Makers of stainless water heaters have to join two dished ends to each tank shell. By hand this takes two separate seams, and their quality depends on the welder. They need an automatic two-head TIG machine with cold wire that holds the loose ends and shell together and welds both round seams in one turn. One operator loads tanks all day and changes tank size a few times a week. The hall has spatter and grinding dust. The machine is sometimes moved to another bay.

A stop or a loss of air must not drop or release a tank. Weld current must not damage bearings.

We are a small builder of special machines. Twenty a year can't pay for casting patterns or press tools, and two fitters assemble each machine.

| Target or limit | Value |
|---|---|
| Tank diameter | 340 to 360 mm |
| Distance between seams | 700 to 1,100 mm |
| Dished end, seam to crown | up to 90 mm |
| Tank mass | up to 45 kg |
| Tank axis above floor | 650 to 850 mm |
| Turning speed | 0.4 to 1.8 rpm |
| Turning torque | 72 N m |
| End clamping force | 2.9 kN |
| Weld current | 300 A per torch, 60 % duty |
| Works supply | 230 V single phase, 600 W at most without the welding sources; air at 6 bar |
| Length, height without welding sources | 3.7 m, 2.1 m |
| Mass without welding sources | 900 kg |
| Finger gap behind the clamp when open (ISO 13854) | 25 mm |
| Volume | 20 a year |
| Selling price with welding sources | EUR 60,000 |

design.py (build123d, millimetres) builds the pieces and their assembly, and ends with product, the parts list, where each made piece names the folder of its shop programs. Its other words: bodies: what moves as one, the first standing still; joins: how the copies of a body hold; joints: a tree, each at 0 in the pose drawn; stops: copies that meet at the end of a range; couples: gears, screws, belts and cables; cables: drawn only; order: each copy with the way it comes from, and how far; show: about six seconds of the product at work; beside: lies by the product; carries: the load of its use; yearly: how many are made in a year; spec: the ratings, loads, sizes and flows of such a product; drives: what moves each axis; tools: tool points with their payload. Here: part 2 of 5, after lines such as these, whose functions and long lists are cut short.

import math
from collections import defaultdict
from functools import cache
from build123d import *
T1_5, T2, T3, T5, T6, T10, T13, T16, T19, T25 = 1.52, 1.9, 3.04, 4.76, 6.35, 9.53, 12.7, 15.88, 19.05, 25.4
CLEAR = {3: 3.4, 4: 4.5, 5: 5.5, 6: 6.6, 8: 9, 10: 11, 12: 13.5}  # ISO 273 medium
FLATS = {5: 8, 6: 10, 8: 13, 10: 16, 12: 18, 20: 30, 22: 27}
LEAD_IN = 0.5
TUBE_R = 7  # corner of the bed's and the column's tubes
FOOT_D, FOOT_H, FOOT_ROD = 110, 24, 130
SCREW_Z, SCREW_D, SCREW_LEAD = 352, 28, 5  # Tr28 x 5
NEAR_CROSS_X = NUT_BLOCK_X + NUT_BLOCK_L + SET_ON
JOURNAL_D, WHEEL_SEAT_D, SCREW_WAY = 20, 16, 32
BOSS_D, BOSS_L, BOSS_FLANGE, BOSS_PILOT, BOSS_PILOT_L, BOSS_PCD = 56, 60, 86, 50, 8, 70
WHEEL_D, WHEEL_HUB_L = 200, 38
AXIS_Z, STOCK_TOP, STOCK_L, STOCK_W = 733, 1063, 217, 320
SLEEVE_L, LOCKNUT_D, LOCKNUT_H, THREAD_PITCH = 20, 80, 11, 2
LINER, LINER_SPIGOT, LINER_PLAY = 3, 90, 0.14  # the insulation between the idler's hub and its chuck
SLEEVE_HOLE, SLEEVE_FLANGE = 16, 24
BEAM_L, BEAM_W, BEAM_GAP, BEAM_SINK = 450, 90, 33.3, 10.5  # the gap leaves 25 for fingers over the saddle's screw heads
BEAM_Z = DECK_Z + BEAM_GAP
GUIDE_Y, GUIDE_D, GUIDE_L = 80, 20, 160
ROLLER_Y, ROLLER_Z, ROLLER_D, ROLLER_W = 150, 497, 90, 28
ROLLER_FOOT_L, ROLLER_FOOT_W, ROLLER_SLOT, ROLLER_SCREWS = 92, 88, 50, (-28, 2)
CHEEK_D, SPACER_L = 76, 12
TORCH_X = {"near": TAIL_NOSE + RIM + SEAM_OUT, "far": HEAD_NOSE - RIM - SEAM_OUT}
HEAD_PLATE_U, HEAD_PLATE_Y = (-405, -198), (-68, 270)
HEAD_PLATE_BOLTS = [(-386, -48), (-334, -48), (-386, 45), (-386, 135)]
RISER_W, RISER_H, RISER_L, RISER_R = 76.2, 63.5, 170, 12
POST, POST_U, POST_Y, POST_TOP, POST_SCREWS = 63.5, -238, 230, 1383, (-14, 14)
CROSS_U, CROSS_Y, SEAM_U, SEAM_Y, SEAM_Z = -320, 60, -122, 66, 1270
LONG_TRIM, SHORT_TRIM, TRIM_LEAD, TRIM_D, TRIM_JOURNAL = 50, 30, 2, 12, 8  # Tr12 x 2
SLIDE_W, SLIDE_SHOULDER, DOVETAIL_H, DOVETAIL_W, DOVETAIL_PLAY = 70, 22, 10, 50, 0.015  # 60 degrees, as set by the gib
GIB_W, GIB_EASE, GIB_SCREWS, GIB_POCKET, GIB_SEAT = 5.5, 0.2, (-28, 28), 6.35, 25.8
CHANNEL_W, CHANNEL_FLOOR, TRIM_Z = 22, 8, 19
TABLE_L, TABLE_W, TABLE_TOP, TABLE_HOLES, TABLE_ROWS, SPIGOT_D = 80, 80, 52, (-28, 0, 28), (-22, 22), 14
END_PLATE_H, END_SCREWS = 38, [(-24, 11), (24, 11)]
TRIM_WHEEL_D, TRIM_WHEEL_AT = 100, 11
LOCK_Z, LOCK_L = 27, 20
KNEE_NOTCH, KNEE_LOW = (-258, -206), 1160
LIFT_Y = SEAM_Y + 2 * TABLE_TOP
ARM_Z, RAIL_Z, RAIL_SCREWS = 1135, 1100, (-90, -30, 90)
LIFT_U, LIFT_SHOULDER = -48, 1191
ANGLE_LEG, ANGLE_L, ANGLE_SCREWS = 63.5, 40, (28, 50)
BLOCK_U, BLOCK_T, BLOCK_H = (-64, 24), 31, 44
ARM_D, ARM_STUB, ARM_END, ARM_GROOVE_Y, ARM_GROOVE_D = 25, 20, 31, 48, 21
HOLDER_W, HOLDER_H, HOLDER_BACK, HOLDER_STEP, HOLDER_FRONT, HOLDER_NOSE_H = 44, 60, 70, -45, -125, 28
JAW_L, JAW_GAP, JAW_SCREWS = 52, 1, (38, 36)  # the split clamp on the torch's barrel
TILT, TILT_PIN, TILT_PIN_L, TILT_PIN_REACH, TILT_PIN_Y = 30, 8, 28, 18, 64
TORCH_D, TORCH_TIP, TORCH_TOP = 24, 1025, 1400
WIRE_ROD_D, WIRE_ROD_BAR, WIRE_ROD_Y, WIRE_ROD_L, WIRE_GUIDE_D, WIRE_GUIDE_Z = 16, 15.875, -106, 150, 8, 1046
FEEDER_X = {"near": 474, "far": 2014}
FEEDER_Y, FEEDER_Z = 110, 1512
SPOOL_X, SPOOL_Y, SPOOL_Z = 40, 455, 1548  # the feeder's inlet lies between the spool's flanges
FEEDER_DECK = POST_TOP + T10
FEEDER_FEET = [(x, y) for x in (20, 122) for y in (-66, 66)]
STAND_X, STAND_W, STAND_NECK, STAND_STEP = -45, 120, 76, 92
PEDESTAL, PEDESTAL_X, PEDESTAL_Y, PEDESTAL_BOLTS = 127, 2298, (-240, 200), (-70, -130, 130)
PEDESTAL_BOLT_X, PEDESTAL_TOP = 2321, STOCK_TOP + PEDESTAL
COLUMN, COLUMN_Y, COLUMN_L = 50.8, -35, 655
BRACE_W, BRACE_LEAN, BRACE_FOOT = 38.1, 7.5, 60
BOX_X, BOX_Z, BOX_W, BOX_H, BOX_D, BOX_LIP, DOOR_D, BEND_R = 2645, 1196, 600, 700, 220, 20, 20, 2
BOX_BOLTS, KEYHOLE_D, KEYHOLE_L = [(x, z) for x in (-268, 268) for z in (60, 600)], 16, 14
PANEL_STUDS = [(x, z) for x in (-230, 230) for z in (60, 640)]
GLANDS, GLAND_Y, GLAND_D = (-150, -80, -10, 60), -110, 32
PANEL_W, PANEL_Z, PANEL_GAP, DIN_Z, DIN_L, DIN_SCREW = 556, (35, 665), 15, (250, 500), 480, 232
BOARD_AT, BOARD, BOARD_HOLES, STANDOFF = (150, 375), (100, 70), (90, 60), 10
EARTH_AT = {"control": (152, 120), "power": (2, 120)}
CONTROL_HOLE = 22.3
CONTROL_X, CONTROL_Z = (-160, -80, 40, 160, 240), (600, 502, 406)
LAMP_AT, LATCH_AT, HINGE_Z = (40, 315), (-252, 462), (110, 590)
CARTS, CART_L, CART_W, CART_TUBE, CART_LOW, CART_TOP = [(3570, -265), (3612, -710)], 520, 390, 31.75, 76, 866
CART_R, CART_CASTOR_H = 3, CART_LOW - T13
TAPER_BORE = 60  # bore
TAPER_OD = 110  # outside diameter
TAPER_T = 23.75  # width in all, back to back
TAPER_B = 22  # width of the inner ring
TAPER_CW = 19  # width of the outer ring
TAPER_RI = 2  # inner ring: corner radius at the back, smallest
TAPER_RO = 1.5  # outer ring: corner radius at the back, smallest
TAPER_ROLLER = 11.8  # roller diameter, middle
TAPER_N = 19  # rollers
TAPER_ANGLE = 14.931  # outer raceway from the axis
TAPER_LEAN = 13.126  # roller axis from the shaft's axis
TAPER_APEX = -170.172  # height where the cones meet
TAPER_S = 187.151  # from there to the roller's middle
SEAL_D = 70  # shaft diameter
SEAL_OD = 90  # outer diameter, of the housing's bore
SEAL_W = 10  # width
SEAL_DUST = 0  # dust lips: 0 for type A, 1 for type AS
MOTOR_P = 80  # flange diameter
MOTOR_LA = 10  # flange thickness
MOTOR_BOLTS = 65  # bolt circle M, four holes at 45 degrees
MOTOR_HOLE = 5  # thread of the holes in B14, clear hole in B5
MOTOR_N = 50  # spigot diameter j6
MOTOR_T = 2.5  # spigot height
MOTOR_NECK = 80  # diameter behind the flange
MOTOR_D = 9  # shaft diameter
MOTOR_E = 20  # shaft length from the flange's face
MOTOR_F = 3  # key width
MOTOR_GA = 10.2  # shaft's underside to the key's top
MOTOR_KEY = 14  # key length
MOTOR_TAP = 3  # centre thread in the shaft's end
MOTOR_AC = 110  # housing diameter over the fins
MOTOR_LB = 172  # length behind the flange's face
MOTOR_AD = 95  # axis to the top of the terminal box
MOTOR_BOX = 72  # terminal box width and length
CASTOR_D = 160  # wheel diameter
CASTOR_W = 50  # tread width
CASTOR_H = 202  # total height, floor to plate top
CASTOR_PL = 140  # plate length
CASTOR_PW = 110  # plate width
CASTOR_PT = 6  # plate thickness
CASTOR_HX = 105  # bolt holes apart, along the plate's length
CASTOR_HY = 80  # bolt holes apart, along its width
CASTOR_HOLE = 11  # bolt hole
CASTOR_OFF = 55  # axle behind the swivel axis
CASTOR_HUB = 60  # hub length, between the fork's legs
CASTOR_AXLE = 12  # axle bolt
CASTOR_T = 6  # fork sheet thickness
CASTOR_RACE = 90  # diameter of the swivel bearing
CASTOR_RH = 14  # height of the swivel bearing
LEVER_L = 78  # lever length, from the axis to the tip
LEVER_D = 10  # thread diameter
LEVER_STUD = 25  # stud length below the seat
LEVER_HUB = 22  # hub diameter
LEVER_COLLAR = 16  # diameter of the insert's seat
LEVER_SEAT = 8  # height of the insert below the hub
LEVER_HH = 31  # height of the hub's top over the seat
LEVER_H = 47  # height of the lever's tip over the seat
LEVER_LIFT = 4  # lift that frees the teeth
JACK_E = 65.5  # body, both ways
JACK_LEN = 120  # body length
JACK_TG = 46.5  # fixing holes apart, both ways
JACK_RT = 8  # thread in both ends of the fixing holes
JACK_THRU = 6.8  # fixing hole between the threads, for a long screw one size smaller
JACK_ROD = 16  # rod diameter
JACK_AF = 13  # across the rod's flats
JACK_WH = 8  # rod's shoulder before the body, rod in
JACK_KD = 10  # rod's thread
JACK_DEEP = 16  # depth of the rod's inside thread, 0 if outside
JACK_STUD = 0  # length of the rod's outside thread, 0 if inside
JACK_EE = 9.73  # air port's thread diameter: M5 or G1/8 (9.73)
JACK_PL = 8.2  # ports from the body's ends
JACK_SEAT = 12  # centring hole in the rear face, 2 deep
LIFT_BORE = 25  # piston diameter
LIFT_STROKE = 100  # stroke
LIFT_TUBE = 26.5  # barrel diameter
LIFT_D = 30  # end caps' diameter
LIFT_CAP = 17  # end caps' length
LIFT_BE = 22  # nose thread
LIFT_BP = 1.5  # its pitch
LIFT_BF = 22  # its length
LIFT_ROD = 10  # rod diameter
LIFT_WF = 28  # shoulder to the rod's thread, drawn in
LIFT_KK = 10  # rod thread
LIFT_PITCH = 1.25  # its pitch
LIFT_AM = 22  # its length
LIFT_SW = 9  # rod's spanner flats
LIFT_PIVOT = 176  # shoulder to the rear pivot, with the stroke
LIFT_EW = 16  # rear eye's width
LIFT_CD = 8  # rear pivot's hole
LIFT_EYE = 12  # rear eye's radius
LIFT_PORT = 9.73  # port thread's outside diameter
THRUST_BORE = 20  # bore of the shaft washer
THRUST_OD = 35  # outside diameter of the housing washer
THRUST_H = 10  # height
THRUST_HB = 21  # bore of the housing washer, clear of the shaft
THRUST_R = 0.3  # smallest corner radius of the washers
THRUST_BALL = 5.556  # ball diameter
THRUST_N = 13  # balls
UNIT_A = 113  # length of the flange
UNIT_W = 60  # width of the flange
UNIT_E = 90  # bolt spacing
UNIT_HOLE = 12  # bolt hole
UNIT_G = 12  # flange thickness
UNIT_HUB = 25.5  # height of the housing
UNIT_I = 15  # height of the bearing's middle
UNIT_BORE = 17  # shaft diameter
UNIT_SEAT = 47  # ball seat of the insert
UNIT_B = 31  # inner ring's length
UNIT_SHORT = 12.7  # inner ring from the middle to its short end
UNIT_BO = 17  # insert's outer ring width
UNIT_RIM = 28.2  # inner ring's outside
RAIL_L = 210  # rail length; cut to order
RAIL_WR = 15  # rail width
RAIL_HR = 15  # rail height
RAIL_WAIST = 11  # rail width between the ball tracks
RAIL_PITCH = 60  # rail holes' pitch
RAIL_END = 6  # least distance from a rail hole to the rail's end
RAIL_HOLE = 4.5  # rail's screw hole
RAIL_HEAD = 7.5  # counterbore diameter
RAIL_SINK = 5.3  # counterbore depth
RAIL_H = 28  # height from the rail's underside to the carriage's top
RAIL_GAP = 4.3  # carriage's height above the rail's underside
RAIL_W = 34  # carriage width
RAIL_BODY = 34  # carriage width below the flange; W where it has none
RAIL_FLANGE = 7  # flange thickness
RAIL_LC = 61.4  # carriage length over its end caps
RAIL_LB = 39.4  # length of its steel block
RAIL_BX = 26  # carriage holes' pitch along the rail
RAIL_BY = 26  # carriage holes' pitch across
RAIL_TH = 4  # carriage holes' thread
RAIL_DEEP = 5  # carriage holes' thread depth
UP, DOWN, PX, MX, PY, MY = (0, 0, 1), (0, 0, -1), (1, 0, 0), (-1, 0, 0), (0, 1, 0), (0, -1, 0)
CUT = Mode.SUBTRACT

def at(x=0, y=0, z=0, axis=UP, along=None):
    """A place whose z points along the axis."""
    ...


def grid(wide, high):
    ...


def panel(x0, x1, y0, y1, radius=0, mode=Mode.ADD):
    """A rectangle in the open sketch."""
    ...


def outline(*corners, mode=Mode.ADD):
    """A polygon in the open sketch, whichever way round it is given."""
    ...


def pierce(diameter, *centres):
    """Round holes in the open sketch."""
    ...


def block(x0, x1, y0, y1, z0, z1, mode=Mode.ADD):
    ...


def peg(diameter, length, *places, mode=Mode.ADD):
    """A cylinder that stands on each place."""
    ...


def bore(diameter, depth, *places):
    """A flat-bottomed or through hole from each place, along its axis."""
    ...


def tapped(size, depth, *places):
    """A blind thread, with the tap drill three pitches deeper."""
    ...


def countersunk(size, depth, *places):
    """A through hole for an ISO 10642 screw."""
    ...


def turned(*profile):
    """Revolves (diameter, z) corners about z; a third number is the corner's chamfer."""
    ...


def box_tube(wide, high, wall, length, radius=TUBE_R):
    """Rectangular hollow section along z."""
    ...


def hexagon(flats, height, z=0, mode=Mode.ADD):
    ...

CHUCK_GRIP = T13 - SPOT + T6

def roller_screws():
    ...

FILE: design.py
def make_cradle_beam():
    with BuildPart() as plate:
        with BuildSketch():
            RectangleRounded(BEAM_W, BEAM_L, 4)
            pierce(8, *roller_screws())
        extrude(amount=T19)
        with Locations(*[(0, y, T19) for y in (-GUIDE_Y, 0, GUIDE_Y)]):
            CounterBoreHole(CLEAR[10] / 2, 9, BEAM_SINK)  # the rods line up in their bushes before the screws are tightened
    return plate.part


def make_roller_foot():
    with BuildPart() as plate:
        with BuildSketch():
            panel(BEAM_W / 2 - ROLLER_FOOT_W, BEAM_W / 2, -ROLLER_FOOT_L / 2, ROLLER_FOOT_L / 2, 3)
            with Locations(*[(x, 0) for x in ROLLER_SCREWS]):
                SlotCenterToCenter(ROLLER_SLOT, CLEAR[8], rotation=90, mode=CUT)
        extrude(amount=T6)
    return plate.part


def make_roller_cheek():
    with BuildPart() as plate:
        with BuildSketch():
            low = BEAM_Z + T19 + T6 - ROLLER_Z
            Circle(CHEEK_D / 2)
            panel(-CHEEK_D / 2, CHEEK_D / 2, low - CHEEK_D, 0)
            panel(-CHEEK_D, CHEEK_D, low - CHEEK_D, low, mode=CUT)
            pierce(12, (0, 0))
        extrude(amount=T16)
    return plate.part


def make_cradle_roller():
    seat, deep = 27.99, (ROLLER_W - SPACER_L) / 2  # M7 for two 6001, which the screw holds against the shoulders
    with BuildPart() as roller:
        turned((seat, 0, LEAD_IN), (ROLLER_D, 0, 2), (ROLLER_D, ROLLER_W, 2), (seat, ROLLER_W, LEAD_IN), (seat, ROLLER_W - deep), (24, ROLLER_W - deep), (24, deep), (seat, deep))
    return roller.part


# Welding heads

SLIDE_TOP = SLIDE_SHOULDER + DOVETAIL_H
DOVETAIL_FLOOR = SLIDE_TOP + 0.5
RISER_TOP = STOCK_TOP + T16 + RISER_H
KNEE_FOOT_Z = RISER_TOP + TABLE_TOP
BLOCK_Y = LIFT_Y - RAIL_H - BLOCK_T
CYLINDER_Y = BLOCK_Y + BLOCK_T / 2


def make_head_plate():
    with BuildPart() as plate:
        with BuildSketch():
            (back, front), (near, far), edge = HEAD_PLATE_U, HEAD_PLATE_Y, STOCK_W / 2
            outline((back, near), (CROSS_U + 48, near), (CROSS_U + 48, CROSS_Y), (front, edge), (front, far), (POST_U - 40, far), (CROSS_U, edge), (back, edge))
            pierce(CLEAR[10], *HEAD_PLATE_BOLTS)
        extrude(amount=T16)
    return plate.part


def make_slide_riser():
    with BuildPart() as riser:
        box_tube(RISER_W, RISER_H, T10, RISER_L, RISER_R)
        bore(8, T10, *[at(0, RISER_H / 2, RISER_L / 2 + z, MY) for z in TABLE_ROWS])
    return riser.part


def make_feeder_post():
    with BuildPart() as post:
        box_tube(POST, POST, T5, POST_TOP - T13 - STOCK_TOP - T16)
    return post.part


def make_post_cap():
    with BuildPart() as plate:
        with BuildSketch():
            RectangleRounded(POST, POST, TUBE_R)
            pierce(10, *[(0, y) for y in POST_SCREWS])
        extrude(amount=T13)
    return plate.part


def flank(z, play=0):
    """From the slide's middle to the dovetail's flank, at that height."""
    return DOVETAIL_W / 2 + play + (z - SLIDE_TOP) * math.tan(math.radians(30))


def dovetail(top, play=0, gib=0):
    """The dovetail's section, from the shoulders up to that height, with room for a gib on the +y side."""
    return (-flank(SLIDE_SHOULDER, play), SLIDE_SHOULDER), (flank(SLIDE_SHOULDER, play + gib), SLIDE_SHOULDER), (flank(top, play + gib), top), (-flank(top, play), top)


def slide_base(trim):
    half = TABLE_L / 2 + trim
    with BuildPart() as base:
        with BuildSketch(Plane.YZ):
            panel(-SLIDE_W / 2, SLIDE_W / 2, 0, SLIDE_SHOULDER)
            outline(*dovetail(SLIDE_TOP))
            panel(-CHANNEL_W / 2, CHANNEL_W / 2, CHANNEL_FLOOR, SLIDE_TOP, mode=CUT)
        extrude(amount=half, both=True)
        countersunk(8, CHANNEL_FLOOR, *[at(x, 0, CHANNEL_FLOOR, DOWN) for x in TABLE_ROWS])
        tapped(6, 13, *[at(x, y, z, way) for y, z in END_SCREWS for x, way in ((-half, PX), (half, MX))])
    return base.part


def make_long_slide_base():
    return slide_base(LONG_TRIM)


def make_short_slide_base():
    return slide_base(SHORT_TRIM)


def make_slide_table():
    with BuildPart() as table:
        with BuildSketch(Plane.YZ):
            panel(-TABLE_W / 2, TABLE_W / 2, SLIDE_SHOULDER, TABLE_TOP)
            outline(*dovetail(DOVETAIL_FLOOR, DOVETAIL_PLAY, GIB_W + GIB_EASE), mode=CUT)
        extrude(amount=TABLE_L / 2, both=True)
        bore(SPIGOT_D, TABLE_TOP, at(0, 0, TABLE_TOP, DOWN))
        tapped(8, 12.5, *[at(x, y, TABLE_TOP, DOWN) for x in TABLE_HOLES for y in TABLE_ROWS])
        bore(6, TABLE_W / 2, *[at(x, TABLE_W / 2, LOCK_Z, MY) for x in (0, *GIB_SCREWS)])
    return table.part


def make_slide_gib():
    """Two set screws take up the play, and the lock screw presses between them; their tips sit in flat pockets."""
    low, high = SLIDE_SHOULDER + GIB_EASE, DOVETAIL_FLOOR - GIB_EASE
    with BuildPart() as gib:
        with BuildSketch(Plane.YZ):
            outline(*[(flank(z, DOVETAIL_PLAY + across), z) for across, z in ((0, low), (GIB_W, low), (GIB_W, high), (0, high))])
        extrude(amount=TABLE_L / 2 - 0.5, both=True)
        bore(GIB_POCKET, GIB_W, *[at(x, GIB_SEAT, LOCK_Z, PY) for x in (0, *GIB_SCREWS)])
    return gib.part


def make_slide_end_plate():
    with BuildPart() as plate:
        with BuildSketch():
            panel(-SLIDE_W / 2, SLIDE_W / 2, 0, END_PLATE_H, 3)
            pierce(TRIM_JOURNAL, (0, TRIM_Z))
            pierce(CLEAR[6], *END_SCREWS)
        extrude(amount=T10)
    return plate.part


def knee_screws():
    return [(u, y) for u in TABLE_ROWS for y in TABLE_HOLES[::2]]


def make_knee_foot():
    with BuildPart() as plate:
        with BuildSketch():
            RectangleRounded(SLIDE_W, TABLE_L, 3)
            pierce(CLEAR[8], *knee_screws())
        extrude(amount=T10)
    return plate.part


def make_knee():
    heel, toe, sole = CROSS_U - SLIDE_W / 2 + 4, CROSS_U + SLIDE_W / 2 + 8, KNEE_FOOT_Z + T10
    end, under, top = SEAM_U + TABLE_L / 2 + SHORT_TRIM - 10, SEAM_Z - TRIM_WHEEL_D / 2 - 6, SEAM_Z + SLIDE_W / 2
    with BuildPart() as plate:
        with BuildSketch():
            corners = [(heel, sole), (toe, sole), (toe, KNEE_LOW), (KNEE_NOTCH[1] + 30, KNEE_LOW), (end, under + 15), (end, top), (KNEE_NOTCH[1], top),
                       (KNEE_NOTCH[1], under), (KNEE_NOTCH[0], under), (KNEE_NOTCH[0], SEAM_Z), (toe, SEAM_Z), (heel, sole + 20)]
            outline(*[(u, z - SEAM_Z) for u, z in corners])
            pierce(8, *[(SEAM_U + u, 0) for u in TABLE_ROWS])
        extrude(amount=T13)
    return plate.part


def lift_plate_screws():
    return [(SEAM_U + u, SEAM_Z + z) for u in TABLE_ROWS for z in TABLE_HOLES[::2]]


def angle_screws():
    return [(LIFT_U, LIFT_SHOULDER - T6 + z) for z in ANGLE_SCREWS]


def make_lift_plate():
    back, top, low = SEAM_U - SLIDE_W / 2, TABLE_L / 2, RAIL_Z - RAIL_L / 2 - SEAM_Z
    with BuildPart() as plate:
        with BuildSketch():
            outline((back, top), (back, -top), (LIFT_U - 24, -100), (-18, -180), (-18, low), (18, low), (18, -top), (LIFT_U, top))
            pierce(CLEAR[8], *[(u, z - SEAM_Z) for u, z in lift_plate_screws()])
            pierce(6, *[(u, z - SEAM_Z) for u, z in angle_screws()])
            pierce(4, *[(0, RAIL_Z + z - SEAM_Z) for z in RAIL_SCREWS])
        extrude(amount=T13)
    return plate.part


def make_cylinder_angle():
    with BuildPart() as angle:
        with BuildSketch():
            panel(0, ANGLE_LEG, 0, T6)
            panel(0, T6, 0, ANGLE_LEG)
        extrude(amount=ANGLE_L / 2, both=True)
        bore(LIFT_BE + 0.5, T6, at(LIFT_Y - CYLINDER_Y, 0, 0, PY))
        bore(CLEAR[6], T6, *[at(0, y, 0, PX) for y in ANGLE_SCREWS])
    return angle.part


def make_lift_block():
    with BuildPart() as body:
        block(*BLOCK_U, -BLOCK_H / 2, BLOCK_H / 2, 0, BLOCK_T)
        bore(ARM_STUB, BLOCK_T, at())
        bore(CLEAR[4], BLOCK_T, *[at(x, y) for x, y in grid(RAIL_BX, RAIL_BY)])
        bore(LIFT_KK, BLOCK_H, at(LIFT_U, -BLOCK_H / 2, BLOCK_T / 2, PY))
    return body.part


ARM_GROOVE = (BLOCK_Y - ARM_GROOVE_Y - 3.5, BLOCK_Y - ARM_GROOVE_Y + 3.5)


def make_torch_arm():
    stub, body, length, (back, front) = ARM_STUB + 0.06, ARM_D - 0.06, BLOCK_Y - ARM_END, ARM_GROOVE
    with BuildPart() as arm:
        turned((0, 2 - BLOCK_T), (stub, 2 - BLOCK_T, 1), (stub, 0), (body, 0), (body, back), (ARM_GROOVE_D, back), (ARM_GROOVE_D, front), (body, front), (body, length, 1), (0, length))
        bore(TILT_PIN - 0.02, ARM_D, at(-ARM_D / 2, 0, BLOCK_Y - TILT_PIN_Y, PX))
    return arm.part


NOTCH = TILT_PIN_REACH * math.sin(math.radians(TILT)) + TILT_PIN / 2 * math.cos(math.radians(TILT))


def make_torch_holder():
    top = HOLDER_H / 2
    with BuildPart() as holder:
        block(-HOLDER_W / 2, HOLDER_W / 2, HOLDER_FRONT, HOLDER_BACK, -top, top)
        block(-HOLDER_W / 2, HOLDER_W / 2, HOLDER_FRONT, HOLDER_STEP, -top, top - HOLDER_NOSE_H, CUT)
        bore(ARM_D, HOLDER_BACK - ARM_END + 1, at(0, HOLDER_BACK, 0, MY))
        block(-NOTCH, NOTCH, TILT_PIN_Y - TILT_PIN, HOLDER_BACK, -top, 0, CUT)  # the arm's pin swings in it
        bore(TORCH_D, HOLDER_H, at(0, 0, top, DOWN))
        bore(WIRE_ROD_D, HOLDER_H, at(0, WIRE_ROD_Y, top, DOWN))
        bore(6, top, at(0, ARM_GROOVE_Y, top, DOWN))
        block(-HOLDER_W / 2, JAW_GAP / 2, -JAW_L / 2 - 0.5, JAW_L / 2 + 0.5, -top, top, CUT)
        bore(5, HOLDER_W / 2, *[at(0, y, z, PX) for y, z in grid(*JAW_SCREWS)])
        bore(6, WIRE_ROD_Y - HOLDER_FRONT, at(0, HOLDER_FRONT, top - HOLDER_NOSE_H / 2, PY))
    return holder.part


def make_torch_jaw():
    with BuildPart() as jaw:
        with BuildSketch():
            panel(-HOLDER_W / 2, -JAW_GAP / 2, -JAW_L / 2, JAW_L / 2)
            pierce(TORCH_D, (0, 0))
        extrude(amount=HOLDER_H / 2, both=True)
        bore(CLEAR[5], HOLDER_W / 2, *[at(-HOLDER_W / 2, y, z, PX) for y, z in grid(*JAW_SCREWS)])
    return jaw.part


def make_wire_guide_rod():
    with BuildPart() as rod:
        turned((0, -14), (WIRE_ROD_BAR, -14, LEAD_IN), (WIRE_ROD_BAR, WIRE_ROD_L - 14, 1), (0, WIRE_ROD_L - 14))
        bore(WIRE_GUIDE_D, WIRE_ROD_D, at(0, -WIRE_ROD_D / 2, 0, PY))
        bore(5, 14, at(0, 0, -14))
    return rod.part


def post_offset(head):
    return TORCH_X[head] + (POST_U if head == "near" else -POST_U) - FEEDER_X[head]


def make_feeder_plate():
    with BuildPart() as plate:
        with BuildSketch():
            panel(0, 140, FEEDER_Y - 82, POST_Y + 45, 6)
            panel(SPOOL_X + STAND_X - T10 - 25, SPOOL_X + 60, POST_Y - 20, SPOOL_Y + STAND_W / 2 + 8, 6)
            pierce(CLEAR[10], *[(post_offset(head), POST_Y + y) for head in FEEDER_X for y in POST_SCREWS])  # one pair for each head
            pierce(8, *[(x, FEEDER_Y + y) for x, y in FEEDER_FEET])
        extrude(amount=T10)
    return plate.part


def make_spool_stand():
    low = FEEDER_DECK - SPOOL_Z
    with BuildPart() as plate:
        with BuildSketch():
            half = [(STAND_W / 2, low), (STAND_W / 2, low + STAND_STEP), (STAND_NECK / 2, low + STAND_STEP + 15), (STAND_NECK / 2, 35)]
            outline(*half, *[(-y, z) for y, z in half[::-1]])
            pierce(CLEAR[12], (0, 0))
        extrude(amount=T10)
    return plate.part


def make_stand_rib():
    with BuildPart() as plate:
        with BuildSketch():
            outline((0, 0), (-22, 0), (-22, STAND_STEP), (0, STAND_STEP + 22))
        extrude(amount=T10)
    return plate.part


# Column and cabinets

PEDESTAL_L = PEDESTAL_Y[1] - PEDESTAL_Y[0]
BOX_X0, BOX_X1 = BOX_X - BOX_W / 2, BOX_X + BOX_W / 2
ARM_L = BOX_X1 - PEDESTAL_X - PEDESTAL
BRACE_L, BRACE_CUT = 680, 10


def make_pedestal():
    with BuildPart() as tube:
        box_tube(PEDESTAL, PEDESTAL, T5, PEDESTAL_L)
        for diameter, side in ((CLEAR[12], -1), (20, 1)):  # the screws go in through the top wall
            bore(diameter, T5, *[at(PEDESTAL_BOLT_X - PEDESTAL_X - PEDESTAL / 2, side * PEDESTAL / 2, PEDESTAL_Y[1] - y, (0, -side, 0)) for y in PEDESTAL_BOLTS])
    return tube.part


def make_pedestal_cap():
    with BuildPart() as plate:
        with BuildSketch():
            RectangleRounded(PEDESTAL, PEDESTAL, TUBE_R)
        extrude(amount=T5)
    return plate.part


def make_column():
    with BuildPart() as tube:
        box_tube(COLUMN, COLUMN, T6, COLUMN_L)
        bore(6, COLUMN, *[at(x - BOX_W / 2 + COLUMN / 2, -COLUMN / 2, BOX_Z - PEDESTAL_TOP + z, PY) for x, z in BOX_BOLTS if x > 0])
    return tube.part


def make_lower_arm():
    with BuildPart() as tube:
        box_tube(COLUMN, COLUMN, T6, ARM_L)
    return tube.part


def make_upper_arm():
    with BuildPart() as tube:
        box_tube(COLUMN, COLUMN, T6, BOX_W)
    return tube.part


def make_column_brace():
    with BuildPart() as tube:
        box_tube(COLUMN, BRACE_W, T5, BRACE_L)
        split(bisect_by=Plane((0, 0, BRACE_CUT), z_dir=(-math.sin(math.radians(BRACE_LEAN)), 0, math.cos(math.radians(BRACE_LEAN)))))
    return tube.part


def back_holes():
    """The cabinet hangs on its bolts by four keyholes; four clinched studs carry the mounting plate."""
    with BuildSketch() as holes:
        with Locations(*[(x, z - T2 - KEYHOLE_L / 2) for x, z in BOX_BOLTS]):
            SlotCenterToCenter(KEYHOLE_L, CLEAR[6], rotation=90)
        with Locations(*[(x, z - T2 - KEYHOLE_L) for x, z in BOX_BOLTS]):
            Circle(KEYHOLE_D / 2)
        with Locations(*[(x, z - T2) for x, z in PANEL_STUDS]):
            Circle(3)
    return holes.sketch


def make_cabinet_wrap():
    holes = Plane.XZ * back_holes()
    with BuildPart() as wrap:
        with BuildSketch():
            panel(-BOX_W / 2, BOX_W / 2, -BOX_D, 0, BEND_R + T1_5)
            panel(T1_5 - BOX_W / 2, BOX_W / 2 - T1_5, T1_5 - BOX_D, -T1_5, BEND_R, CUT)
            panel(BOX_LIP - BOX_W / 2, BOX_W / 2 - BOX_LIP, -BOX_D, -BOX_D / 2, mode=CUT)
        extrude(amount=BOX_H - 2 * T2)
        extrude(holes, T1_5, mode=CUT)
    return wrap.part


def make_cabinet_lid():
    with BuildPart() as plate:
        with BuildSketch():
            panel(-BOX_W / 2, BOX_W / 2, -BOX_D, 0, BEND_R + T1_5)
        extrude(amount=T2)
    return plate.part


def make_cabinet_floor():
    with BuildPart() as plate:
        with BuildSketch():
            panel(-BOX_W / 2, BOX_W / 2, -BOX_D, 0, BEND_R + T1_5)
            pierce(GLAND_D + 0.4, *[(x, GLAND_Y) for x in GLANDS])
        extrude(amount=T2)
    return plate.part


DOOR_RELIEF = BEND_R + T1_5 + 0.8


def control_holes():
    return [(x, z) for x in CONTROL_X for z in CONTROL_Z] + [LAMP_AT]


def door(*holes):
    """A pan, face down on z = 0; seen from outside, x runs the other way."""
    with BuildPart() as pan:
        for plane, wide, long in ((Plane.XZ, BOX_W, BOX_H), (Plane.YZ, BOX_H, BOX_W)):
            with BuildSketch(plane):
                panel(-wide / 2, wide / 2, 0, 2 * DOOR_D, BEND_R + T1_5)
                panel(T1_5 - wide / 2, wide / 2 - T1_5, T1_5, 2 * DOOR_D, BEND_R, CUT)
                panel(-wide, wide, DOOR_D, 3 * DOOR_D, mode=CUT)
            extrude(amount=long / 2 - DOOR_RELIEF, both=True)
        bore(CONTROL_HOLE, T1_5, *[at(-x, z - BOX_H / 2) for x, z in (LATCH_AT, *holes)])
    return pan.part


def make_control_door():
    return door(*control_holes())


def make_power_door():
    return door()


def board_holes():
    return [(BOARD_AT[0] + x, BOARD_AT[1] + z) for x, z in grid(*BOARD_HOLES)]


def make_mounting_plate():
    with BuildPart() as plate:
        with BuildSketch():
            panel(-PANEL_W / 2, PANEL_W / 2, *PANEL_Z, 4)
            pierce(CLEAR[6] + 1, *PANEL_STUDS)
            pierce(5, *[(x, z) for x in (-DIN_SCREW, DIN_SCREW) for z in DIN_Z], *EARTH_AT.values())
            pierce(3, *board_holes())
        extrude(amount=T3)
    return plate.part


def make_relay_board():
    with BuildPart() as board:
        with BuildSketch():
            Rectangle(*BOARD)
            pierce(3.2, *grid(*BOARD_HOLES))
        extrude(amount=1.6)
    return board.part


# Carts


def cart_tube(length):
    with BuildPart() as tube:
        box_tube(CART_TUBE, CART_TUBE, T2, length, CART_R)
    return tube.part


def make_cart_upright():
    return cart_tube(CART_TOP - CART_LOW)


def make_cart_long_rail():
    return cart_tube(CART_L - 2 * CART_TUBE)


def make_cart_cross_rail():
    return cart_tube(CART_W - 2 * CART_TUBE)


def make_cart_foot():
    with BuildPart() as plate:
        with BuildSketch():
            RectangleRounded(CART_TUBE + 6, CART_TUBE + 6, 4)
            pierce(10, (0, 0))
        extrude(amount=T13)
    return plate.part


def make_cart_top():
    with BuildPart() as plate:
        with BuildSketch():
            RectangleRounded(CART_L, CART_W, 3)
        extrude(amount=T2)
    return plate.part


def make_cart_shelf():
    with BuildPart() as plate:
        with BuildSketch():
            Rectangle(CART_L - 2 * CART_TUBE - 12, CART_W - 12)
        extrude(amount=T2)
    return plate.part


# Units as sold


def make_taper_outer_ring():
    slope = math.tan(math.radians(TAPER_ANGLE))
    with BuildPart() as ring:
        Cylinder(TAPER_OD / 2, TAPER_CW, align=(Align.CENTER, Align.CENTER, Align.MIN))
        fillet(ring.edges().filter_by(GeomType.CIRCLE).sort_by(Axis.Z)[0], TAPER_RO)
        Cone(0.04 - TAPER_APEX * slope, 0.04 + (TAPER_CW - TAPER_APEX) * slope, TAPER_CW, align=(Align.CENTER, Align.CENTER, Align.MIN), mode=Mode.SUBTRACT)
    return ring.part


def make_taper_inner_ring():
    half = math.radians(TAPER_ANGLE - TAPER_LEAN)  # the roller's own taper
    slope = math.tan(math.radians(TAPER_LEAN) - half)
    long = 0.68 * TAPER_B
    low, high = TAPER_T - 0.87 * TAPER_B, TAPER_T - 0.19 * TAPER_B  # the raceway lies between two ribs
    r_low, r_high = (low - TAPER_APEX) * slope + 0.05, (high - TAPER_APEX) * slope + 0.05
    cage = (TAPER_BORE + TAPER_OD) / 4 + 0.2 * TAPER_ROLLER
    flare = 0.41 * TAPER_B * math.tan(math.radians(TAPER_LEAN))
    with BuildPart() as ring:
        with Locations((0, 0, (low + high) / 2)):
            Cone(cage - flare, cage + flare, 0.82 * TAPER_B)
            Cone(cage - flare - 0.12 * TAPER_ROLLER, cage + flare - 0.12 * TAPER_ROLLER, 0.82 * TAPER_B, mode=Mode.SUBTRACT)
        with Locations(*[Rot(0, 0, 360 * k / TAPER_N) * Pos(0, 0, TAPER_APEX) * Rot(0, TAPER_LEAN, 0) * Pos(0, 0, TAPER_S) for k in range(TAPER_N)]):
            Cone((TAPER_S - long / 2) * math.tan(half), (TAPER_S + long / 2) * math.tan(half), long)
        with BuildSketch(Plane.XZ):
            Polygon((TAPER_BORE / 2, TAPER_T - TAPER_B), (r_low + 0.12 * TAPER_ROLLER, TAPER_T - TAPER_B), (r_low + 0.12 * TAPER_ROLLER, low), (r_low, low), (r_high, high),
                    (r_high + 0.35 * TAPER_ROLLER, high), (r_high + 0.35 * TAPER_ROLLER, TAPER_T), (TAPER_BORE / 2, TAPER_T), align=None)
        revolve(axis=Axis.Z)
        fillet(ring.edges().filter_by(GeomType.CIRCLE).group_by(Axis.Z)[-1].sort_by(SortBy.RADIUS)[0], TAPER_RI)
    return ring.part


def make_lip_seal():
    r, h, w = SEAL_D / 2, (SEAL_OD - SEAL_D) / 2, SEAL_W  # h is the room between shaft and housing
    ring = [(0.93, 0), (1, 0.1), (1, 0.9), (0.93, 1), (0.76, 1), (0.72, 0.95), (0.72, 0.28)]
    # the lip touches the shaft at 0.72 of the width: steep (45 deg) on the oil side, shallow (25 deg) on the air side
    lip = [(0.3, 0.28), (0.25, 0.42), (0.3, 0.56), (0.3, 0.76), (0.36, 0.8), (0.36, 0.88), (0.3, 0.95), (0.23, 0.95), (0, 0.72), (0.205, 0.28), (0.22, 0)]
    with BuildPart() as seal:
        with BuildSketch(Plane.XZ):
            with BuildLine():
                Polyline(*[(r + a * h, b * w) for a, b in ring], *[(r + a * w, b * w) for a, b in lip], close=True)
            make_face()
            with Locations((r + 0.34 * w, 0.66 * w)):
                Circle(0.07 * w)  # the garter spring, in its groove, a little to the air side of the edge
            if SEAL_DUST:
                with BuildLine():
                    Polyline(*[(r + a * w, b * w) for a, b in [(0.25, 0.02), (0.25, 0.2), (0, 0.1), (0, 0.04)]], close=True)
                make_face()
        revolve(axis=Axis.Z)
    return seal.part


def make_motor_housing():
    front, back = -0.19 * MOTOR_AC - MOTOR_LA, -MOTOR_LB + 0.4 * MOTOR_AC  # the finned part
    with BuildPart() as housing:
        with BuildSketch(Plane.XY.offset(front)):
            Circle(MOTOR_AC * 0.44)
            with PolarLocations(MOTOR_AC * 0.45, 36):
                Rectangle(MOTOR_AC * 0.1, MOTOR_AC * 0.018)
            Circle(MOTOR_AC / 2, mode=Mode.INTERSECT)
        extrude(amount=back - front)
        with Locations((0, 0, front)):
            Cylinder(MOTOR_AC * 0.48, MOTOR_AC * 0.12, align=(Align.CENTER, Align.CENTER, Align.MAX))  # front shield
            Cylinder(MOTOR_NECK / 2, -front, align=(Align.CENTER, Align.CENTER, Align.MIN))
        with Locations((0, 0, -MOTOR_LA / 2)):
            Cylinder(MOTOR_P / 2, MOTOR_LA)
        with Locations((0, 0, MOTOR_T / 2)):
            Cylinder(MOTOR_N / 2, MOTOR_T)
        with PolarLocations(MOTOR_BOLTS / 2, 4, 45):
            Cylinder(MOTOR_HOLE / 2, 2 * MOTOR_LA, mode=Mode.SUBTRACT)
        with Locations((0, MOTOR_AD - 1, front - MOTOR_BOX * 0.62)):
            Box(MOTOR_BOX, MOTOR_AD - MOTOR_AC * 0.4, MOTOR_BOX, align=(Align.CENTER, Align.MAX, Align.CENTER))  # terminal box
        with Locations((0, MOTOR_AD - 4, front - MOTOR_BOX * 0.62)):
            Box(MOTOR_BOX + 4, 8, MOTOR_BOX + 4)  # its lid
            with GridLocations(MOTOR_BOX - 10, 0.1, 2, 1):
                with Locations((0, 4, MOTOR_BOX / 2 - 5), (0, 4, 5 - MOTOR_BOX / 2)):
                    Box(6, 2, 6, mode=Mode.SUBTRACT)  # screws, sunk
        with Locations(Location((MOTOR_BOX / 2, (MOTOR_AD + MOTOR_AC / 2) / 2 - 4, front - MOTOR_BOX * 0.62), (0, 90, 0))):
            Cylinder(MOTOR_AD * 0.08, 6)  # cable entry, plugged
        Cylinder(MOTOR_D / 2 + 0.1, 3 * MOTOR_LB, mode=Mode.SUBTRACT)
    return housing.part


def make_motor_cowl():
    with BuildPart() as cowl:
        with Locations((0, 0, -MOTOR_LB)):
            Cylinder(MOTOR_AC / 2, MOTOR_AC * 0.4, align=(Align.CENTER, Align.CENTER, Align.MIN))
        fillet(cowl.edges().group_by(Axis.Z)[0], MOTOR_AC * 0.05)
        with Locations((0, 0, 3 - MOTOR_LB)):
            Cylinder(MOTOR_AC * 0.47, MOTOR_AC, align=(Align.CENTER, Align.CENTER, Align.MIN), mode=Mode.SUBTRACT)
        with BuildSketch(Plane.XY.offset(-MOTOR_LB)):
            for k in (0.36, 0.3, 0.24, 0.18, 0.12):
                Circle(MOTOR_AC * (k + 0.018))
                Circle(MOTOR_AC * (k - 0.018), mode=Mode.SUBTRACT)
            with PolarLocations(0, 3):
                Rectangle(MOTOR_AC, MOTOR_AC * 0.04, mode=Mode.SUBTRACT)  # spokes
        extrude(amount=4, mode=Mode.SUBTRACT)  # air grille
    return cowl.part


def make_motor_shaft():
    with BuildPart() as shaft:
        with Locations((0, 0, MOTOR_E)):
            Cylinder(MOTOR_D / 2, MOTOR_E + MOTOR_LB - 0.1 * MOTOR_AC, align=(Align.CENTER, Align.CENTER, Align.MAX))
        chamfer(shaft.edges().group_by(Axis.Z)[-1], MOTOR_D * 0.05)
        with Locations((0, MOTOR_GA - MOTOR_D / 2, MOTOR_E / 2)):
            Box(MOTOR_F, MOTOR_D / 2, MOTOR_KEY, align=(Align.CENTER, Align.MAX, Align.CENTER))  # key
        with Locations((0, 0, MOTOR_E)):
            Cylinder(MOTOR_TAP / 2, 4 * MOTOR_TAP, mode=Mode.SUBTRACT)
        with Locations((0, 0, -MOTOR_LB + 0.2 * MOTOR_AC)):
            Cylinder(MOTOR_AC * 0.1, MOTOR_AC * 0.16)  # fan
            with PolarLocations(MOTOR_AC * 0.22, 7):
                Box(MOTOR_AC * 0.28, 3, MOTOR_AC * 0.16)
    return shaft.part


def make_castor_plate():
    with BuildPart() as plate:
        with Locations((0, 0, -CASTOR_PT / 2)):
            Box(CASTOR_PL, CASTOR_PW, CASTOR_PT)
        fillet(plate.edges().filter_by(Axis.Z), 2.5 * CASTOR_PT)
        with GridLocations(CASTOR_HX, CASTOR_HY, 2, 2):
            Hole(CASTOR_HOLE / 2)
        with Locations((0, 0, -CASTOR_PT)):  # upper ball race
            Cone(0.36 * CASTOR_RACE, 0.46 * CASTOR_RACE, 0.45 * CASTOR_RH, rotation=(180, 0, 0), align=(Align.CENTER, Align.CENTER, Align.MIN))
        floor = CASTOR_PT + CASTOR_RH + CASTOR_T
        peg(CASTOR_AXLE + 2, floor + 0.2 - CASTOR_PT, at(0, 0, -CASTOR_PT, DOWN))  # king pin, riveted under the fork
        with Locations((0, 0, -floor - 0.2)):
            Cone(0.8 * CASTOR_AXLE + 1, 0.6 * CASTOR_AXLE, 0.3 * CASTOR_AXLE, rotation=(180, 0, 0), align=(Align.CENTER, Align.CENTER, Align.MIN))
        Cylinder(0.8 * CASTOR_AXLE, CASTOR_PT, mode=Mode.SUBTRACT)  # the pin's head lies sunk in the plate
    return plate.part

def make_castor_fork():
    top, axle = -CASTOR_PT - CASTOR_RH, CASTOR_D / 2 - CASTOR_H
    with BuildPart() as fork:
        with BuildSketch(Plane.YZ):  # bent sheet: a crown and two legs
            with Locations((0, top - CASTOR_H)):
                RectangleRounded(CASTOR_HUB + 2 * CASTOR_T, 2 * CASTOR_H, 2.5 * CASTOR_T)
                RectangleRounded(CASTOR_HUB, 2 * CASTOR_H - 2 * CASTOR_T, 1.5 * CASTOR_T, mode=Mode.SUBTRACT)
        extrude(amount=2 * CASTOR_D, both=True)
        with BuildSketch(Plane.XZ):  # outline from the side
            with Locations((-CASTOR_OFF, axle)):
                Circle(1.3 * CASTOR_AXLE)
            with Locations((0, top - CASTOR_RH / 2)):
                Rectangle(CASTOR_RACE, CASTOR_RH)
            make_hull()
        extrude(amount=CASTOR_D, both=True, mode=Mode.INTERSECT)
        with Locations((0, 0, top)):  # lower ball race
            Cone(CASTOR_RACE / 2, 0.46 * CASTOR_RACE, 0.5 * CASTOR_RH, align=(Align.CENTER, Align.CENTER, Align.MIN))
        with Locations((0, 0, top)):
            Cylinder(CASTOR_AXLE / 2 + 1.1, 3 * CASTOR_RH, mode=Mode.SUBTRACT)
        with Locations(Location((-CASTOR_OFF, 0, axle), (90, 0, 0))):
            Cylinder(CASTOR_AXLE / 2, CASTOR_HUB + 2 * CASTOR_T + 1.6 * CASTOR_AXLE)
        for side in (-1, 1):  # bolt head and nut
            with BuildSketch(Plane((-CASTOR_OFF, side * (CASTOR_HUB / 2 + CASTOR_T), axle), (1, 0, 0), (0, side, 0))):
                RegularPolygon(0.8 * CASTOR_AXLE, 6, major_radius=False)
            extrude(amount=0.65 * CASTOR_AXLE)
    return fork.part


def make_castor_wheel():
    with BuildPart() as wheel:
        with Locations(Location((-CASTOR_OFF, 0, CASTOR_D / 2 - CASTOR_H), (90, 0, 0))):
            Cylinder(CASTOR_D / 2, CASTOR_W)
        fillet(wheel.edges().filter_by(GeomType.CIRCLE), 0.16 * CASTOR_W)
        for side in (-1, 1):
            with Locations(Location((-CASTOR_OFF, side * CASTOR_W / 2, CASTOR_D / 2 - CASTOR_H), (90, 0, 0))):
                Cylinder(0.38 * CASTOR_D, 0.06 * CASTOR_W, mode=Mode.SUBTRACT)  # the rim lies in from the tread
                Cylinder(0.33 * CASTOR_D, 0.6 * CASTOR_W, mode=Mode.SUBTRACT)
        with Locations(Location((-CASTOR_OFF, 0, CASTOR_D / 2 - CASTOR_H), (90, 0, 0))):
            Cylinder(0.9 * CASTOR_AXLE + 2, CASTOR_HUB - 0.4)
            Cylinder(CASTOR_AXLE / 2 + 0.1, 2 * CASTOR_HUB, mode=Mode.SUBTRACT)
    return wheel.part


def make_lever_insert():
    low = Align.CENTER, Align.CENTER, Align.MIN
    with BuildPart() as insert:
        Cylinder(LEVER_COLLAR / 2, LEVER_SEAT, align=low)
        chamfer(insert.edges().group_by(Axis.Z)[0], 0.5)
        Cylinder(0.31 * LEVER_HUB, LEVER_SEAT + 0.3 * LEVER_HH, align=low)  # toothed part, inside the hub
        with Locations((0, 0, LEVER_SEAT)):
            Cylinder(0.12 * LEVER_HUB, 0.95 * LEVER_HH - LEVER_SEAT, align=low)  # screw that holds the lever
        with Locations((0, 0, 0.88 * LEVER_HH)):
            Cylinder(0.23 * LEVER_HUB, 0.1 * LEVER_HH, align=low)
        with Locations((0, 0, 0.98 * LEVER_HH)):
            Box(0.5 * LEVER_HUB, 0.07 * LEVER_HUB, 0.1 * LEVER_HH, mode=Mode.SUBTRACT)  # screwdriver slot
        with Locations((0, 0, -LEVER_STUD)):
            Cone(0.4 * LEVER_D, LEVER_D / 2, 0.1 * LEVER_D, align=low)
        with Locations((0, 0, 0.1 * LEVER_D - LEVER_STUD)):
            Cylinder(LEVER_D / 2, LEVER_STUD - 0.1 * LEVER_D, align=low)
    return insert.part


def make_lever():
    low = Align.CENTER, Align.CENTER, Align.MIN
    with BuildPart() as lever:
        # the arm: ovals from the hub up to the tip
        for x, z, w, h in [(0, 0.7 * LEVER_HH, 0.62, 0.5), (0.3 * LEVER_L, 0.86 * LEVER_HH, 0.54, 0.42), (0.65 * LEVER_L, LEVER_H - 0.42 * LEVER_HUB, 0.64, 0.44), (LEVER_L, LEVER_H - 0.2 * LEVER_HUB, 0.68, 0.4)]:
            with BuildSketch(Plane((x, 0, z), x_dir=(0, 1, 0), z_dir=(1, 0, 0))):
                Ellipse(w * LEVER_HUB / 2, h * LEVER_HUB / 2)
        loft()
        fillet(lever.edges().group_by(Axis.X)[-1], 0.1 * LEVER_HUB)
        with Locations((0, 0, LEVER_SEAT)):
            Cone(LEVER_HUB / 2, 0.44 * LEVER_HUB, LEVER_HH - LEVER_SEAT, align=low)
        fillet(lever.edges().filter_by(GeomType.CIRCLE).group_by(Axis.Z)[-1], 0.08 * LEVER_HUB)
        with Locations((0, 0, LEVER_SEAT)):
            Cylinder(0.31 * LEVER_HUB + 0.1, 0.3 * LEVER_HH + 0.3, align=low, mode=Mode.SUBTRACT)
        Cylinder(0.12 * LEVER_HUB + 0.1, LEVER_HH, align=low, mode=Mode.SUBTRACT)
        with Locations((0, 0, 0.88 * LEVER_HH - LEVER_LIFT - 2.5)):  # room for the lift, the pressed spring and the screw's head
            Cylinder(0.23 * LEVER_HUB + 0.15, LEVER_HH, align=low, mode=Mode.SUBTRACT)
    return lever.part


def make_jack_body():
    cap, half = 2 * JACK_PL, JACK_E / 2
    corners = [(x, y) for x in (-JACK_TG / 2, JACK_TG / 2) for y in (-JACK_TG / 2, JACK_TG / 2)]
    low, high = (Align.CENTER, Align.CENTER, Align.MIN), (Align.CENTER, Align.CENTER, Align.MAX)
    with BuildPart() as body:
        for z, side, height in ((0, JACK_E, cap), (cap, JACK_E - 0.6, JACK_LEN - 2 * cap), (JACK_LEN - cap, JACK_E, cap)):  # cap, barrel, cap
            with BuildSketch(Plane.XY.offset(z)):
                RectangleRounded(side, side, 0.1 * JACK_E)
            extrude(amount=height)
        with BuildSketch(Plane.XY.offset(cap)):  # T-grooves for sensors, on three sides of the barrel
            with Locations((half - 1, 0), (1 - half, 0)):
                Rectangle(3, 5.2)
            with Locations((half - 3.4, 0), (3.4 - half, 0)):
                Rectangle(2.2, 6.4)
            with Locations((0, half - 1)):
                Rectangle(5.2, 3)
            with Locations((0, half - 3.4)):
                Rectangle(6.4, 2.2)
        extrude(amount=JACK_LEN - 2 * cap, mode=Mode.SUBTRACT)
        with Locations(*[(x, y, 0) for x, y in corners]):
            Cylinder(JACK_THRU / 2, JACK_LEN, align=low, mode=Mode.SUBTRACT)
            Cylinder(JACK_RT / 2, 2 * JACK_RT, align=low, mode=Mode.SUBTRACT)
        with Locations(*[(x, y, JACK_LEN) for x, y in corners]):
            Cylinder(JACK_RT / 2, 2 * JACK_RT, align=high, mode=Mode.SUBTRACT)
        with Locations(*[Location((0, -half, z), (90, 0, 0)) for z in (JACK_PL, JACK_LEN - JACK_PL)]):
            Cylinder(JACK_EE / 2, 4.5 if JACK_EE == 5 else 7.5, align=high, mode=Mode.SUBTRACT)  # air ports
        Cylinder(JACK_SEAT / 2, 2, align=low, mode=Mode.SUBTRACT)
        with Locations((0, 0, JACK_LEN)):
            Cylinder(JACK_ROD / 2 + 0.1, JACK_LEN - cap, align=high, mode=Mode.SUBTRACT)
            Cylinder(JACK_ROD / 2 + 2, 1, align=high, mode=Mode.SUBTRACT)  # the rod seal's seat
    return body.part


def make_jack_rod():
    top = JACK_LEN + JACK_WH
    low, high = (Align.CENTER, Align.CENTER, Align.MIN), (Align.CENTER, Align.CENTER, Align.MAX)
    with BuildPart() as rod:
        with Locations((0, 0, top)):
            Cylinder(JACK_ROD / 2, top - 2 * JACK_PL - 0.5, align=high)
        chamfer(rod.faces().sort_by(Axis.Z)[-1].edges(), 0.5)
        with Locations((JACK_AF / 2 + 5, 0, top), (-JACK_AF / 2 - 5, 0, top)):
            Box(10, JACK_ROD, JACK_WH - 1, align=high, mode=Mode.SUBTRACT)  # flats for a spanner
        with Locations((0, 0, top)):
            if JACK_STUD:
                Cylinder(JACK_KD / 2, JACK_STUD, align=low)
            else:
                Cylinder(JACK_KD / 2, JACK_DEEP, align=high, mode=Mode.SUBTRACT)
    return rod.part


def make_lift_body():
    end = LIFT_EYE - LIFT_PIVOT  # rear cap's face
    with BuildPart() as body:
        with Locations((0, 0, -LIFT_CAP / 2), (0, 0, end + LIFT_CAP / 2)):
            Cylinder(LIFT_D / 2, LIFT_CAP)
        chamfer(body.edges(), 0.5)
        with Locations((0, 0, end / 2)):
            Cylinder(LIFT_TUBE / 2, -end - LIFT_CAP)
        with Locations((0, 0, -LIFT_CAP + 1), (0, 0, end + LIFT_CAP - 1)):
            Cylinder(LIFT_TUBE / 2 + 0.5, 4)  # barrel rolled into the caps
        with Locations((0, 0, LIFT_BF / 2)):
            Cylinder(LIFT_BE / 2, LIFT_BF)
        chamfer(body.edges().group_by(Axis.Z)[-1], LIFT_BP * 0.6)
        with Locations((0, 0, end - LIFT_EYE / 2)):
            Box(LIFT_EW, 2 * LIFT_EYE, LIFT_EYE)
        with Locations(Location((0, 0, -LIFT_PIVOT), (0, 90, 0))):
            Cylinder(LIFT_EYE, LIFT_EW)
            Cylinder(LIFT_CD / 2, 2 * LIFT_EW, mode=Mode.SUBTRACT)
        with Locations((0, 0, end / 2)):
            Cylinder(LIFT_BORE / 2, -end - 2 * LIFT_CAP, mode=Mode.SUBTRACT)
        with Locations((0, 0, LIFT_BF - LIFT_CAP)):
            Cylinder(LIFT_ROD / 2 + 0.1, 2 * LIFT_BF, mode=Mode.SUBTRACT)
        with Locations(Location((0, LIFT_D / 2, -LIFT_CAP / 2), (90, 0, 0)), Location((0, LIFT_D / 2, end + LIFT_CAP / 2), (90, 0, 0))):
            Cylinder(LIFT_PORT / 2, 10, mode=Mode.SUBTRACT)
    return body.part


def make_lift_rod():
    low = LIFT_EYE - LIFT_PIVOT + LIFT_CAP + 0.1
    with BuildPart() as rod:
        with Locations((0, 0, low)):
            Cylinder(LIFT_BORE / 2 - 0.1, -LIFT_CAP - LIFT_STROKE - low - 0.1, align=(Align.CENTER, Align.CENTER, Align.MIN))  # piston
            Cylinder(LIFT_ROD / 2, LIFT_WF - low, align=(Align.CENTER, Align.CENTER, Align.MIN))
        flat = LIFT_WF - LIFT_BF - 0.5
        with Locations((LIFT_SW, 0, LIFT_WF - flat / 2), (-LIFT_SW, 0, LIFT_WF - flat / 2)):
            Box(LIFT_SW, LIFT_ROD, flat, mode=Mode.SUBTRACT)  # spanner flats
        with Locations((0, 0, LIFT_WF + LIFT_AM / 2)):
            Cylinder(LIFT_KK / 2, LIFT_AM)
        chamfer(rod.edges().group_by(Axis.Z)[-1], LIFT_PITCH * 0.6)
    return rod.part


def thrust_helper(bore, outside):
    with BuildPart() as washer:
        Cylinder(outside / 2, (THRUST_H - 0.55 * THRUST_BALL) / 2, align=(Align.CENTER, Align.CENTER, Align.MIN))
        Cylinder(bore / 2, THRUST_H, mode=Mode.SUBTRACT)
        fillet(washer.edges().filter_by(GeomType.CIRCLE).group_by(Axis.Z)[0], THRUST_R)
        with Locations((0, 0, THRUST_H / 2 + 0.02 * THRUST_BALL - 0.02)):
            Torus((THRUST_BORE + THRUST_OD) / 4, 0.52 * THRUST_BALL, mode=Mode.SUBTRACT)  # the groove that the balls run in
    return washer.part


def make_thrust_housing_washer():
    return thrust_helper(THRUST_HB, THRUST_OD)


def make_thrust_balls():
    with BuildPart() as balls:
        Cylinder((THRUST_BORE + THRUST_OD) / 4 + 0.58 * THRUST_BALL, 0.35 * THRUST_BALL)  # the cage
        Cylinder((THRUST_BORE + THRUST_OD) / 4 - 0.58 * THRUST_BALL, THRUST_H, mode=Mode.SUBTRACT)
        with PolarLocations((THRUST_BORE + THRUST_OD) / 4, THRUST_N):
            Sphere(THRUST_BALL / 2)
    return Pos(0, 0, THRUST_H / 2) * balls.part


def make_thrust_shaft_washer():
    return Location((0, 0, THRUST_H), (180, 0, 0)) * thrust_helper(THRUST_BORE, THRUST_OD - 0.2)


def rail_helper(length, play):  # the rail's section, grown by the play, drawn along x
    w, n, h = RAIL_WR / 2 + play, RAIL_WAIST / 2 + play, RAIL_HR
    with BuildPart() as bar:
        with BuildSketch(Plane.YZ):
            with BuildLine():
                Polyline((0, -play), (w, -play), (w, h * 0.45), (n, h * 0.58), (n, h * 0.68), (w, h * 0.8), (w, h * 0.95 + play), (w - h * 0.05, h + play), (0, h + play), close=True)
            make_face()
            mirror(about=Plane.YZ)
        extrude(amount=length / 2, both=True)
    return bar.part


def make_lift_rail():
    count = int((RAIL_L - 2 * RAIL_END) // RAIL_PITCH) + 1
    with BuildPart() as rail:
        add(rail_helper(RAIL_L, 0))
        with Locations((0, 0, RAIL_HR)):
            with GridLocations(RAIL_PITCH, 1, count, 1):
                CounterBoreHole(RAIL_HOLE / 2, RAIL_HEAD / 2, RAIL_SINK)
    return rail.part


def make_lift_carriage():
    with BuildPart() as carriage:
        with Locations((0, 0, RAIL_H)):
            Box(RAIL_LB, RAIL_BODY, RAIL_H - RAIL_GAP, align=(Align.CENTER, Align.CENTER, Align.MAX))
            Box(RAIL_LB, RAIL_W, RAIL_FLANGE, align=(Align.CENTER, Align.CENTER, Align.MAX))
        chamfer(carriage.edges().filter_by(Axis.X).group_by(Axis.Z)[-1], RAIL_H * 0.02)
        with Locations((0, 0, RAIL_GAP)):  # the plastic end caps, a little smaller than the block
            Box(RAIL_LC, RAIL_BODY * 0.97, (RAIL_H - RAIL_GAP) * 0.95, align=(Align.CENTER, Align.CENTER, Align.MIN))
        with Locations((RAIL_LC / 2 - RAIL_H * 0.04, 0, RAIL_GAP), (RAIL_H * 0.04 - RAIL_LC / 2, 0, RAIL_GAP)):  # the line between cap and end seal
            Box(0.3, RAIL_W, RAIL_H, align=(Align.CENTER, Align.CENTER, Align.MIN), mode=Mode.SUBTRACT)
            Box(0.3, RAIL_BODY * 0.94, (RAIL_H - RAIL_GAP) * 0.92, align=(Align.CENTER, Align.CENTER, Align.MIN))
        add(rail_helper(RAIL_LC, 0.15), mode=Mode.SUBTRACT)
        with Locations((0, 0, RAIL_H - RAIL_DEEP / 2)):
            with GridLocations(RAIL_BX, RAIL_BY, 2, 2):
                Cylinder(RAIL_TH / 2, RAIL_DEEP, mode=Mode.SUBTRACT)
    return carriage.part


# Standard parts


@cache
def make_cap_screw(size, length):
    with BuildPart() as screw:
        head = {3: 5.5, 4: 7, 5: 8.5, 6: 10, 8: 13, 10: 16, 12: 18}[size]
        turned((0, -length), (size, -length, size / 14), (size, 0), (head, 0), (head, size, size / 11), (0, size))
        hexagon({3: 2.5, 4: 3, 5: 4, 6: 5, 8: 6, 10: 8, 12: 10}[size], size, 0.45 * size, CUT)
    return screw.part


@cache
def make_hex_bolt(size, length):
    with BuildPart() as bolt:
        turned((0, -length), (size, -length, size / 14), (size, 0), (0, 0))
        hexagon(FLATS[size], {5: 3.5, 6: 4, 8: 5.3, 10: 6.4, 12: 7.5}[size])
    return bolt.part


@cache
def make_countersunk_screw(size, length):
    with BuildPart() as screw:
        turned((0, -length), (size, -length, size / 14), (size, -0.62 * size), (2.24 * size, 0), (0, 0))
        hexagon({6: 4, 8: 5, 10: 6}[size], size, -0.4 * size, CUT)
    return screw.part


@cache
def make_set_screw(size, length):
    with BuildPart() as screw:
        turned((0, -length), (size, -length, size / 10), (size, 0), (0, 0))
        hexagon(size / 2, size, -size / 2, CUT)
    return screw.part


def make_nut(size, height):
    with BuildPart() as nut:
        hexagon(FLATS[size], height)
        bore(size, height, at())
    return nut.part


def make_lock_nut():
    with BuildPart() as nut:
        hexagon(FLATS[12], 10.8)
        turned((12, 10.8), (16.9, 10.8), (14.4, 14.4), (12, 14.4))
        bore(12, 14.4, at())
    return nut.part


def make_tilt_pin():
    with BuildPart() as pin:
        peg(TILT_PIN, TILT_PIN_L, at())
    return pin.part


def make_ring(inside, outside, height):
    """Washers, sleeves and the rings of small bearings."""
    with BuildPart() as ring:
        turned((inside, 0), (outside, 0), (outside, height), (inside, height))
    return ring.part


def make_key(wide, high, length):
    with BuildPart() as key:
        with BuildSketch(Plane.YZ):
            SlotOverall(length, wide, rotation=90)
        extrude(amount=high)
    return key.part


def make_foot_rod():
    with BuildPart() as rod:
        turned((0, -FOOT_ROD), (20, -FOOT_ROD, 1.5), (20, 0, 1.5), (0, 0))
    return rod.part


def make_spindle_nut():
    with BuildPart() as nut:
        turned((TAPER_BORE, 0), (LOCKNUT_D - 7, 0), (LOCKNUT_D, 2), (LOCKNUT_D, LOCKNUT_H), (TAPER_BORE, LOCKNUT_H))
        with PolarLocations(LOCKNUT_D / 2, 4):
            Box(6, 7, 3 * LOCKNUT_H, mode=CUT)
    return nut.part


def make_lock_screw():
    with BuildPart() as screw:
        turned((0, -LOCK_L), (6, -LOCK_L, 0.5), (6, 0), (24, 0, 0.5), (24, 5, 0.5), (0, 5))  # DIN 653: the flat head passes the feeder's post
    return screw.part


def make_thumb_screw():
    with BuildPart() as screw:
        turned((0, -25), (6, -25, 0.5), (6, 0), (12, 0), (12, 9), (22, 9, 0.5), (22, 15, 1), (0, 15))
    return screw.part


def make_unit_housing():
    low = Align.CENTER, Align.CENTER, Align.MIN
    with BuildPart() as housing:
        with BuildSketch():
            Circle(UNIT_W / 2)
            with Locations((-UNIT_E / 2, 0), (UNIT_E / 2, 0)):
                Circle((UNIT_A - UNIT_E) / 2)
            make_hull()
        extrude(amount=UNIT_G)
        with Locations((0, 0, UNIT_G)):
            Cone(UNIT_W / 2 - 2, 0.46 * UNIT_W, UNIT_HUB - UNIT_G, align=low)
        peg(7, UNIT_W / 2 + 6, at(0, 0, (UNIT_G + UNIT_HUB) / 2 + 1, PY))  # grease nipple
        bore(UNIT_SEAT - 6, UNIT_HUB, at())
        turned((UNIT_RIM + 0.1, UNIT_I - UNIT_BO / 2), (UNIT_SEAT, UNIT_I - UNIT_BO / 2), (UNIT_SEAT, UNIT_I + UNIT_BO / 2), (UNIT_RIM + 0.1, UNIT_I + UNIT_BO / 2))  # the outer ring, which swivels in its seat
        bore(UNIT_HOLE, UNIT_G, at(-UNIT_E / 2), at(UNIT_E / 2))
    return housing.part


def make_unit_inner_ring():
    low = UNIT_I - UNIT_SHORT
    with BuildPart() as ring:
        turned((UNIT_BORE, low, LEAD_IN), (UNIT_RIM, low, LEAD_IN), (UNIT_RIM, low + UNIT_B, LEAD_IN), (UNIT_BORE, low + UNIT_B, LEAD_IN))
    return ring.part


def make_flange_bolt():
    with BuildPart() as bolt:
        turned((0, -12), (6, -12, 0.5), (6, 0), (14.2, 0), (14.2, 1.1), (10, 2), (0, 2))
        hexagon(FLATS[6], 6.6)
    return bolt.part


def make_pin(diameter, length):
    with BuildPart() as pin:
        turned((0, 0), (diameter, 0, diameter / 10), (diameter, length, diameter / 10), (0, length))
    return pin.part


def make_panel_stud():
    with BuildPart() as stud:
        turned((0, 0), (6, 0), (6, 30, 0.6), (0, 30))
    return stud.part


def make_bolt_sleeve():
    with BuildPart() as sleeve:
        turned((12.2, 0.5 - CHUCK_GRIP), (SLEEVE_HOLE - 0.3, 0.5 - CHUCK_GRIP, LEAD_IN), (SLEEVE_HOLE - 0.3, 0), (SLEEVE_FLANGE, 0), (SLEEVE_FLANGE, LINER), (12.2, LINER))
    return sleeve.part


WHEEL_X = -BOSS_L - 2


def make_lead_screw():
    seat_end, journal, end = WHEEL_X - WHEEL_HUB_L + 1, JOURNAL_D - 0.04, NEAR_CROSS_X + T13 + UNIT_B + 5
    with BuildPart() as screw:
        turned((0, seat_end - 20), (12, seat_end - 20, 1), (12, seat_end), (WHEEL_SEAT_D, seat_end), (WHEEL_SEAT_D, WHEEL_X), (journal, WHEEL_X), (journal, BOSS_PILOT_L), (SCREW_D, BOSS_PILOT_L),
               (SCREW_D, NEAR_CROSS_X + 5), (UNIT_BORE, NEAR_CROSS_X + 5), (UNIT_BORE, end, 1), (0, end))
        with Locations((WHEEL_SEAT_D / 2 - 3, 0, WHEEL_X - WHEEL_HUB_L / 2)):
            add(make_key(5, 5, 25), mode=CUT)
    return screw.part


def spoked_wheel(diameter, rim, hub, length, spoke):
    """A three-spoke wheel with its hub's face on z = 0."""
    radius, high = (diameter - rim) / 2, length - spoke / 2 - 1
    turned((0, 0), (hub, 0, 1), (hub, length, 1), (0, length))
    with BuildSketch(Plane.XZ) as section:
        with Locations((radius, high)):
            RectangleRounded(rim, rim, 0.45 * rim)
    revolve(section.sketch, Axis.Z)
    with BuildSketch(Plane.XY.offset(high - spoke / 2 - 1)) as spokes:
        with PolarLocations(radius / 2, 3, 90):
            Rectangle(radius, 1.3 * spoke)
    extrude(spokes.sketch, spoke)
